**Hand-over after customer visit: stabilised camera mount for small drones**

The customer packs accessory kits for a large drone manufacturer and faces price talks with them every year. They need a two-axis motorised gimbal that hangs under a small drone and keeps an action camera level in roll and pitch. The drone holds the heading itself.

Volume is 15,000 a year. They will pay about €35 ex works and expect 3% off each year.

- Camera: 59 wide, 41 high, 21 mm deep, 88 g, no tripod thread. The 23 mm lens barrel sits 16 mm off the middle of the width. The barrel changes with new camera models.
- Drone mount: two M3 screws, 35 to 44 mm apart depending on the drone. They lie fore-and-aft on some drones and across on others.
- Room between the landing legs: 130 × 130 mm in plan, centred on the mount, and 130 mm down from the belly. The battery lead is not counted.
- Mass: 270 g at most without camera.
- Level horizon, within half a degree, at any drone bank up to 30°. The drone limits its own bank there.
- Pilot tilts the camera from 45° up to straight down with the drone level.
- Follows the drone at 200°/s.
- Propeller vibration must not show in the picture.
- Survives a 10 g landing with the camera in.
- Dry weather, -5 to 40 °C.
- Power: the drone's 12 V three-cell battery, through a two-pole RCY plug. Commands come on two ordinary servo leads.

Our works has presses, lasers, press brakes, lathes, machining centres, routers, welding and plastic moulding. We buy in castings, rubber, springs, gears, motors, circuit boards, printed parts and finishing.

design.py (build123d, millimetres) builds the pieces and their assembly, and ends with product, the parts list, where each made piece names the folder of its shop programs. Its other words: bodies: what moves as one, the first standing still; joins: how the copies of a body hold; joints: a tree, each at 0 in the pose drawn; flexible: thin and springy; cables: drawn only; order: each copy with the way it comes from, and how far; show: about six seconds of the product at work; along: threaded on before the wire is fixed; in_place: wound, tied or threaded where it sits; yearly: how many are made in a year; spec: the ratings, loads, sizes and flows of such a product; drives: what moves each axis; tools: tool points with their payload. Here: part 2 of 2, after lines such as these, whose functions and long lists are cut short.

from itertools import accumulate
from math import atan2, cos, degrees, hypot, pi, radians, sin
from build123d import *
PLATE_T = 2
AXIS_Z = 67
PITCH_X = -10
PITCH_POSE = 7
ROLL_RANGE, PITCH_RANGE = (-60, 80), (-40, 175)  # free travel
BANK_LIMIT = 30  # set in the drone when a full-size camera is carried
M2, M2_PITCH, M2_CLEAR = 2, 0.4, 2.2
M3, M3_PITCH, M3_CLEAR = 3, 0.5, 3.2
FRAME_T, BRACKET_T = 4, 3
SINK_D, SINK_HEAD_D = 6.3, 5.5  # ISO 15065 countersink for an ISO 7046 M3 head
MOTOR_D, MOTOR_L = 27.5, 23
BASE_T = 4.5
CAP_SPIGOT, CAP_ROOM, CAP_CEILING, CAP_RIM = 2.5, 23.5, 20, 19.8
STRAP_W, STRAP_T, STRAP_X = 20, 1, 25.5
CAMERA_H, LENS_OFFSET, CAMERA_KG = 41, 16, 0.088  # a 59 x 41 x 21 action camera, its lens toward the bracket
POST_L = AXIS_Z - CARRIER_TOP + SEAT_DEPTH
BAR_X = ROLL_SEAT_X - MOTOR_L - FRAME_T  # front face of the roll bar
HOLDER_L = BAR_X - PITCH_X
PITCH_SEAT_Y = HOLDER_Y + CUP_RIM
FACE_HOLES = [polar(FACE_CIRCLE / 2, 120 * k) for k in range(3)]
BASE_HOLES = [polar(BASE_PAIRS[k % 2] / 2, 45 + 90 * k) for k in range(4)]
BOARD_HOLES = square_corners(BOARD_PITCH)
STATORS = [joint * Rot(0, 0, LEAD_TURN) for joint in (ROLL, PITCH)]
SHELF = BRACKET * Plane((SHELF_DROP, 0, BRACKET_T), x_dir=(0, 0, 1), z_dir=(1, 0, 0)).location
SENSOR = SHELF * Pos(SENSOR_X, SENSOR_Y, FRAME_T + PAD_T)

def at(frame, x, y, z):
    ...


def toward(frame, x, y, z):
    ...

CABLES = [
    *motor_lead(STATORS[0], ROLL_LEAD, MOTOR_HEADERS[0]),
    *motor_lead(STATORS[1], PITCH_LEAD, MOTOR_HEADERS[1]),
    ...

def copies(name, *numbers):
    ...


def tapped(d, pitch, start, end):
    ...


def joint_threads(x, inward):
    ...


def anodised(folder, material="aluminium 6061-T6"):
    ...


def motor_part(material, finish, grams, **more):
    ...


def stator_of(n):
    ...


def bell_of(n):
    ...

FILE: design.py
def fixed_half(n):
    """What stands still with motor n."""
    return stator_of(n) + [f"Motor cup-{n}", f"Lead sleeve-{n}"] + copies("Motor screw", *range(4 * n - 3, 4 * n + 1)) + copies("Cup screw", *range(3 * n - 2, 3 * n + 1))


def motor_pins(n):
    return copies("Motor header pin", *range(3 * n - 2, 3 * n + 1))


def turning_half(n):
    return bell_of(n) + copies("Rotor screw", *range(3 * n - 2, 3 * n + 1))


def lead_joins(n):
    # The plugs only grip by their contacts and shells, and pull off by hand
    return [[f"Lead sleeve-{n}", f"Motor base-{n}", "glue"], [f"Sensor plug-{n}", f"Sensor socket-{n}", "press"],
            *[[pin, other, join] for pin in motor_pins(n) for other, join in (("Controller-1", "solder"), (f"Motor header-{n}", "press"), (f"Motor plug-{n}", "press"))]]


def put(names, way=None, travel=30):
    step = {"put": [names] if isinstance(names, str) else names}
    return step if way is None else {**step, "from": list(way), "travel": travel}


def drive_group(n):
    """Motor n is screwed into its cup, and the cup to its holder."""
    front = toward(STATORS[n - 1], 0, 0, 1)
    return {"group": f"drive {n}", "steps": [
        put(f"Motor cup-{n}"), put(stator_of(n) + bell_of(n), front, 40), put(copies("Motor screw", *range(4 * n - 3, 4 * n + 1)), -front),
        put(f"Lead sleeve-{n}", toward(STATORS[n - 1], 1, 0, 0), 15),
        put(("Post-1", "Pitch holder-1")[n - 1], front), put(copies("Cup screw", *range(3 * n - 2, 3 * n + 1)), front)]}


UP, DOWN, FRONT, REAR, INWARD, OUTWARD = (0, 0, 1), (0, 0, -1), (-1, 0, 0), (1, 0, 0), (0, -1, 0), (0, 1, 0)
UNDER_SHELF = toward(SHELF, 0, 0, 1)
MOTOR = "brushless gimbal motor 2208, 27.5 x 23, 14 poles, 14.4 ohm, 128 KV, 12 V"
CAMERA = list(at(SHELF, STRAP_X + LENS_OFFSET, 0, -CAMERA_H / 2))
STRAP = "hook-and-loop strap 20 x 160"
MOTOR_HEADER = "right-angle header, 3 pins at 2.54, 3 A"
RECEIVER = "right-angle header, 3 x 2 pins at 2.54"
RECEIVER_COPIES = [name for row in ("low", "middle", "high") for name in copies(f"Receiver {row} pin", 1, 2)]
TIE = {"bought": "cable tie 2.5 x 100, nylon, 80 N", "material": "pa66", "finish": "black plastic", "grams": 0.2, "flexible": True}

product = {
    "name": "Brushless camera gimbal",
    "yearly": 15000,
    "pieces": {
        "Drone plate": anodised("drone_plate"),
        "Carrier plate": {**anodised("carrier_plate"), "threads": [tapped(M3, M3_PITCH, (x, y, 0), (x, y, PLATE_T)) for x, y in BOARD_HOLES]},
        "Damper": {"folder": "damper", "material": "silicone", "finish": "black rubber"},
        "Post": {**anodised("post"), "threads": joint_threads(POST_L, -1)},
        "Roll bar": anodised("roll_bar"),
        "Pitch holder": {**anodised("pitch_holder"), "threads": joint_threads(HOLDER_L, -1)},
        "Shelf bracket": anodised("shelf_bracket"),
        "Shelf": {**anodised("shelf"), "threads": joint_threads(0, 1)},
        "Motor cup": anodised("motor_cup"),
        "Lens ring": {"folder": "lens_ring", "material": "phenolic laminate", "finish": "black plastic"},
        "Controller": {"folder": "controller", "material": "FR4", "finish": "#12508c plastic"},
        "Sensor board": {"folder": "sensor_board", "material": "FR4", "finish": "#12508c plastic"},
        "Motor base": motor_part("aluminium", "black anodised", 6.7, threads=[tapped(M3, M3_PITCH, (x, y, 0), (x, y, BASE_T)) for x, y in BASE_HOLES]),
        "Stator core": motor_part("electrical steel", "steel", 6),
        "Stator winding": motor_part("copper", "copper", 6),
        "Bell cap": motor_part("aluminium", "black anodised", 3.8, threads=[tapped(M2, M2_PITCH, (x, y, MOTOR_L), (x, y, CAP_CEILING)) for x, y in FACE_HOLES]),
        "Flux ring": motor_part("mild steel", "blackened steel", 9),
        "Magnet": motor_part("neodymium", "nickel", 4.9),
        "Motor shaft": motor_part("stainless steel", "stainless steel", 1.5),
        "Bearing outer ring": motor_part("bearing steel", "steel", 0.6),
        "Bearing inner ring": motor_part("bearing steel", "steel", 0.25),
        "Thrust washer": motor_part("brass", "brass", 0.02),
        "E-clip": motor_part("spring steel", "blackened steel", 0.09),
        "Lead sleeve": {"bought": "adhesive-lined heat-shrink tube 4.8 / 1.6, cut to 5.5", "material": "polyethylene", "finish": "black plastic", "grams": 0.03, "flexible": True},
        "Motor screw": {"bought": "countersunk cross-head screw ISO 7046 M3 x 6", "material": "steel", "finish": "nickel", "grams": 0.4,
                        "threads": [{"male": True, "d": M3, "pitch": M3_PITCH, "from": [0, 0, (M3 - SINK_D) / 2], "to": [0, 0, -6]}]},
        "Cup screw": {"bought": "ISO7045 M2x8", "finish": "blackened steel"},
        "Rotor screw": {"bought": "ISO7045 M2x6", "finish": "nickel"},
        "Post screw": {"bought": "ISO7045 M2x6", "finish": "blackened steel"},
        "Corner screw": {"bought": "ISO7045 M2x8", "finish": "blackened steel"},
        "Shelf screw": {"bought": "ISO7045 M2x6", "finish": "nickel"},
        "Board screw": {"bought": "nylon pan head screw M3 x 6", "material": "pa66", "finish": "natural white nylon", "grams": 0.1,
                        "threads": [{"male": True, "d": M3, "pitch": M3_PITCH, "from": [0, 0, 0], "to": [0, 0, -6]}]},
        "Board spacer": {"bought": "round spacer M3 x 3, bore 3.2, outside 6, nylon", "material": "pa6", "finish": "natural white nylon", "grams": 0.069},
        "Motor header": {"bought": MOTOR_HEADER, "material": "pbt", "finish": "black plastic", "grams": 0.06},
        "Motor header pin": {"bought": MOTOR_HEADER, "material": "brass", "finish": "nickel", "grams": 0.05},
        "Receiver header": {"bought": RECEIVER, "material": "pbt", "finish": "black plastic", "grams": 0.12},
        **{f"Receiver {row} pin": {"bought": RECEIVER, "material": "brass", "finish": "nickel", "grams": grams} for row, grams in (("low", 0.05), ("middle", 0.065), ("high", 0.08))},
        "Motor plug": {"bought": "crimp plug 1x3, 2.54 mm pitch, 3 A", "material": "pbt", "finish": "black plastic", "grams": 0.4},
        "Sensor socket": {"bought": "JST ZH socket S4B-ZR-SM4A, 4 poles", "material": "pa66", "finish": "white plastic", "grams": 0.25},
        "Sensor plug": {"bought": "JST ZH plug ZHR-4, 4 poles, 1 A", "material": "pa66", "finish": "white plastic", "grams": 0.1},
        "Battery plug": {"bought": "JST RCY plug, 2 poles, 3 A", "material": "pa66", "finish": "#e02a24 plastic", "grams": 0.5},
        "Sensor pad": {"bought": "double-sided acrylic mounting pad 18 x 15 x 1", "material": "acrylic", "finish": "dark grey plastic", "grams": 0.2},
        "Post tie": TIE,
        "Arm tie": TIE,
        "Shelf tie": TIE,
        "Power tie": {"bought": "cable tie 2.5 x 60, nylon", "material": "pa66", "finish": "black plastic", "grams": 0.1},
        "Safety cord": {"bought": "braided nylon cord 1.5, 300 N, cut to 150", "material": "fabric", "finish": "#f0d020 fabric", "grams": 0.2, "flexible": True},
        "Strap": {"bought": STRAP, "material": "fabric", "finish": "#2a6fe0 fabric", "grams": 1.6, "flexible": True},
        "Hook tail": {"bought": STRAP, "material": "fabric", "finish": "black fabric", "grams": 0.5, "flexible": True},
    },
    # The dampers let the carrier sway 2 to 3 mm against the drone plate; both count as the base
    "bodies": {
        "base": ["Carrier plate-1"],
        "roll link": turning_half(1) + fixed_half(2) + ["Roll bar-1", "Pitch holder-1", "Arm tie-1"] + copies("Corner screw", 1, 2),
        "pitch link": turning_half(2) + ["Shelf bracket-1", "Shelf-1", "Sensor pad-1", "Sensor board-1", "Sensor socket-2", "Sensor plug-2", "Shelf tie-1"] +
        copies("Shelf screw", 1, 2) + ["Lens ring-1", "Strap-1", "Hook tail-1"],
    },
    "joins": [
        *lead_joins(1), *lead_joins(2),
        *[[damper, plate, "snap"] for damper in copies("Damper", 1, 2, 3, 4) for plate in ("Carrier plate-1", "Drone plate-1")],
        *[[pin, other, join] for pin in RECEIVER_COPIES for other, join in (("Controller-1", "solder"), ("Receiver header-1", "press"))],
        ["Sensor socket-1", "Controller-1", "solder"], ["Sensor socket-2", "Sensor board-1", "solder"],
        ["Sensor pad-1", "Shelf-1", "glue"], ["Sensor board-1", "Sensor pad-1", "glue"],
        ["Post tie-1", "Post-1", "tie"], ["Arm tie-1", "Pitch holder-1", "tie"], ["Shelf tie-1", "Shelf-1", "tie"], ["Power tie-1", "Controller-1", "tie"],
        # The strap slides in the shelf's slits, and holds the ring in a welded eye and by its hook tail
        ["Strap-1", "Shelf-1", "tie"], ["Strap-1", "Lens ring-1", "tie"],
        # Slack: it takes load only when the dampers let go
        ["Safety cord-1", "Carrier plate-1", "tie"], ["Safety cord-1", "Drone plate-1", "tie"],
    ],
    # The camera is level at a pitch of 90 - PITCH_POSE, and looks straight at the ground 90 degrees further on.
    # The joints have neither stops nor encoders; the ranges are what frame and leads leave free without a camera.
    # Roll ends where the pitch cup, and the other way the level shelf, comes down on the carrier; a tilted shelf comes to rest there sooner.
    # Pitch ends where the slack strap reaches the roll bar, and the other way the sensor lead the pitch holder.
    # A full-size camera, slid out until it balances, ends the roll toward the plates at 33 degrees, and clears them by 2.5 mm at BANK_LIMIT.
    "joints": [
        {"name": "roll", "type": "hinge", "on": "base", "moves": "roll link", "at": [BAR_X + FRAME_T, 0, AXIS_Z], "axis": [1, 0, 0], "range": list(ROLL_RANGE)},
        {"name": "pitch", "type": "hinge", "on": "roll link", "moves": "pitch link", "at": [PITCH_X, PITCH_SEAT_Y - MOTOR_L, AXIS_Z], "axis": [0, 1, 0], "range": list(PITCH_RANGE)},
    ],
    # 0.075 N m/A: 0.35 A for good, 0.78 A at most from 12 V through fuse, diode, bridges, shunt and 14.4 ohm
    "drives": [{"joint": joint, "by": [f"Stator core-{n}", f"Flux ring-{n}"], "rated": 0.026, "peak": 0.058, "speed": 200, "brake": False} for n, joint in ((1, "roll"), (2, "pitch"))],
    "tools": [{"on": "Shelf-1", "at": CAMERA, "payload_kg": CAMERA_KG}],
    "cables": CABLES,
    # Every steel screw goes in with thread locker. The plugs come on their leads, the motors' crimped on once the sleeves are in
    "order": [
        drive_group(1), drive_group(2),
        {"group": "sensor", "steps": [put("Sensor board-1"), put("Sensor socket-2", UNDER_SHELF)]},
        {"group": "camera holder", "steps": [
            put("Shelf bracket-1"), put("Shelf-1", INWARD), put(copies("Shelf screw", 1, 2), OUTWARD), put("Sensor pad-1", UNDER_SHELF), put("@sensor", UNDER_SHELF)]},
        {"group": "board", "steps": [
            put("Controller-1"), put("Sensor socket-1", DOWN), put(["Receiver header-1", *RECEIVER_COPIES], DOWN),
            *[put([f"Motor header-{n}", *motor_pins(n)], DOWN) for n in (1, 2)], {"put": ["Power tie-1"], "in_place": "tied"}]},
        put("Carrier plate-1"), put("@drive 1", UP), put(copies("Post screw", 1, 2), DOWN),
        put("Roll bar-1", FRONT), put(copies("Rotor screw", 1, 2, 3), FRONT),
        put("@drive 2", OUTWARD, 40), put(copies("Corner screw", 1, 2), REAR),
        put("@camera holder", INWARD, 60), put(copies("Rotor screw", 4, 5, 6), INWARD),
        put(copies("Board spacer", 1, 2, 3, 4), DOWN), put("@board", DOWN), put(copies("Board screw", 1, 2, 3, 4), DOWN),
        put(copies("Motor plug", 1, 2), REAR), put("Sensor plug-1", FRONT), put("Sensor plug-2", toward(SENSOR, 1, 0, 0), 10), put("Battery plug-1", UP),
        put(copies("Damper", 1, 2, 3, 4), DOWN), put("Drone plate-1", DOWN),
        {"put": ["Post tie-1", "Arm tie-1", "Shelf tie-1", "Safety cord-1"], "in_place": "tied"},
        {"put": ["Strap-1", "Hook tail-1"], "in_place": "threaded"}, {"put": ["Lens ring-1"], "along": "Strap-1"},
    ],
    "show": [
        {"move": {"pitch": 90 - PITCH_POSE}, "seconds": 1.2},
        {"move": {"roll": BANK_LIMIT}, "seconds": 0.9},
        {"move": {"roll": -BANK_LIMIT}, "seconds": 1.2},
        {"move": {"roll": 0, "pitch": 170}, "seconds": 1.2},
        {"move": {"pitch": 0}, "seconds": 1.5},
    ],
    # The drone's own two M3 screws go through the slots of the drone plate before the dampers are buttoned in.
    # The load is the camera in a 10 g landing.
    "spec": {"grams": 239, "volts": 12, "loads": [{"on": "Shelf-1", "newtons": 9, "way": list(UNDER_SHELF), "at": list(at(SHELF, STRAP_X + LENS_OFFSET, 0, 0))}]},
}
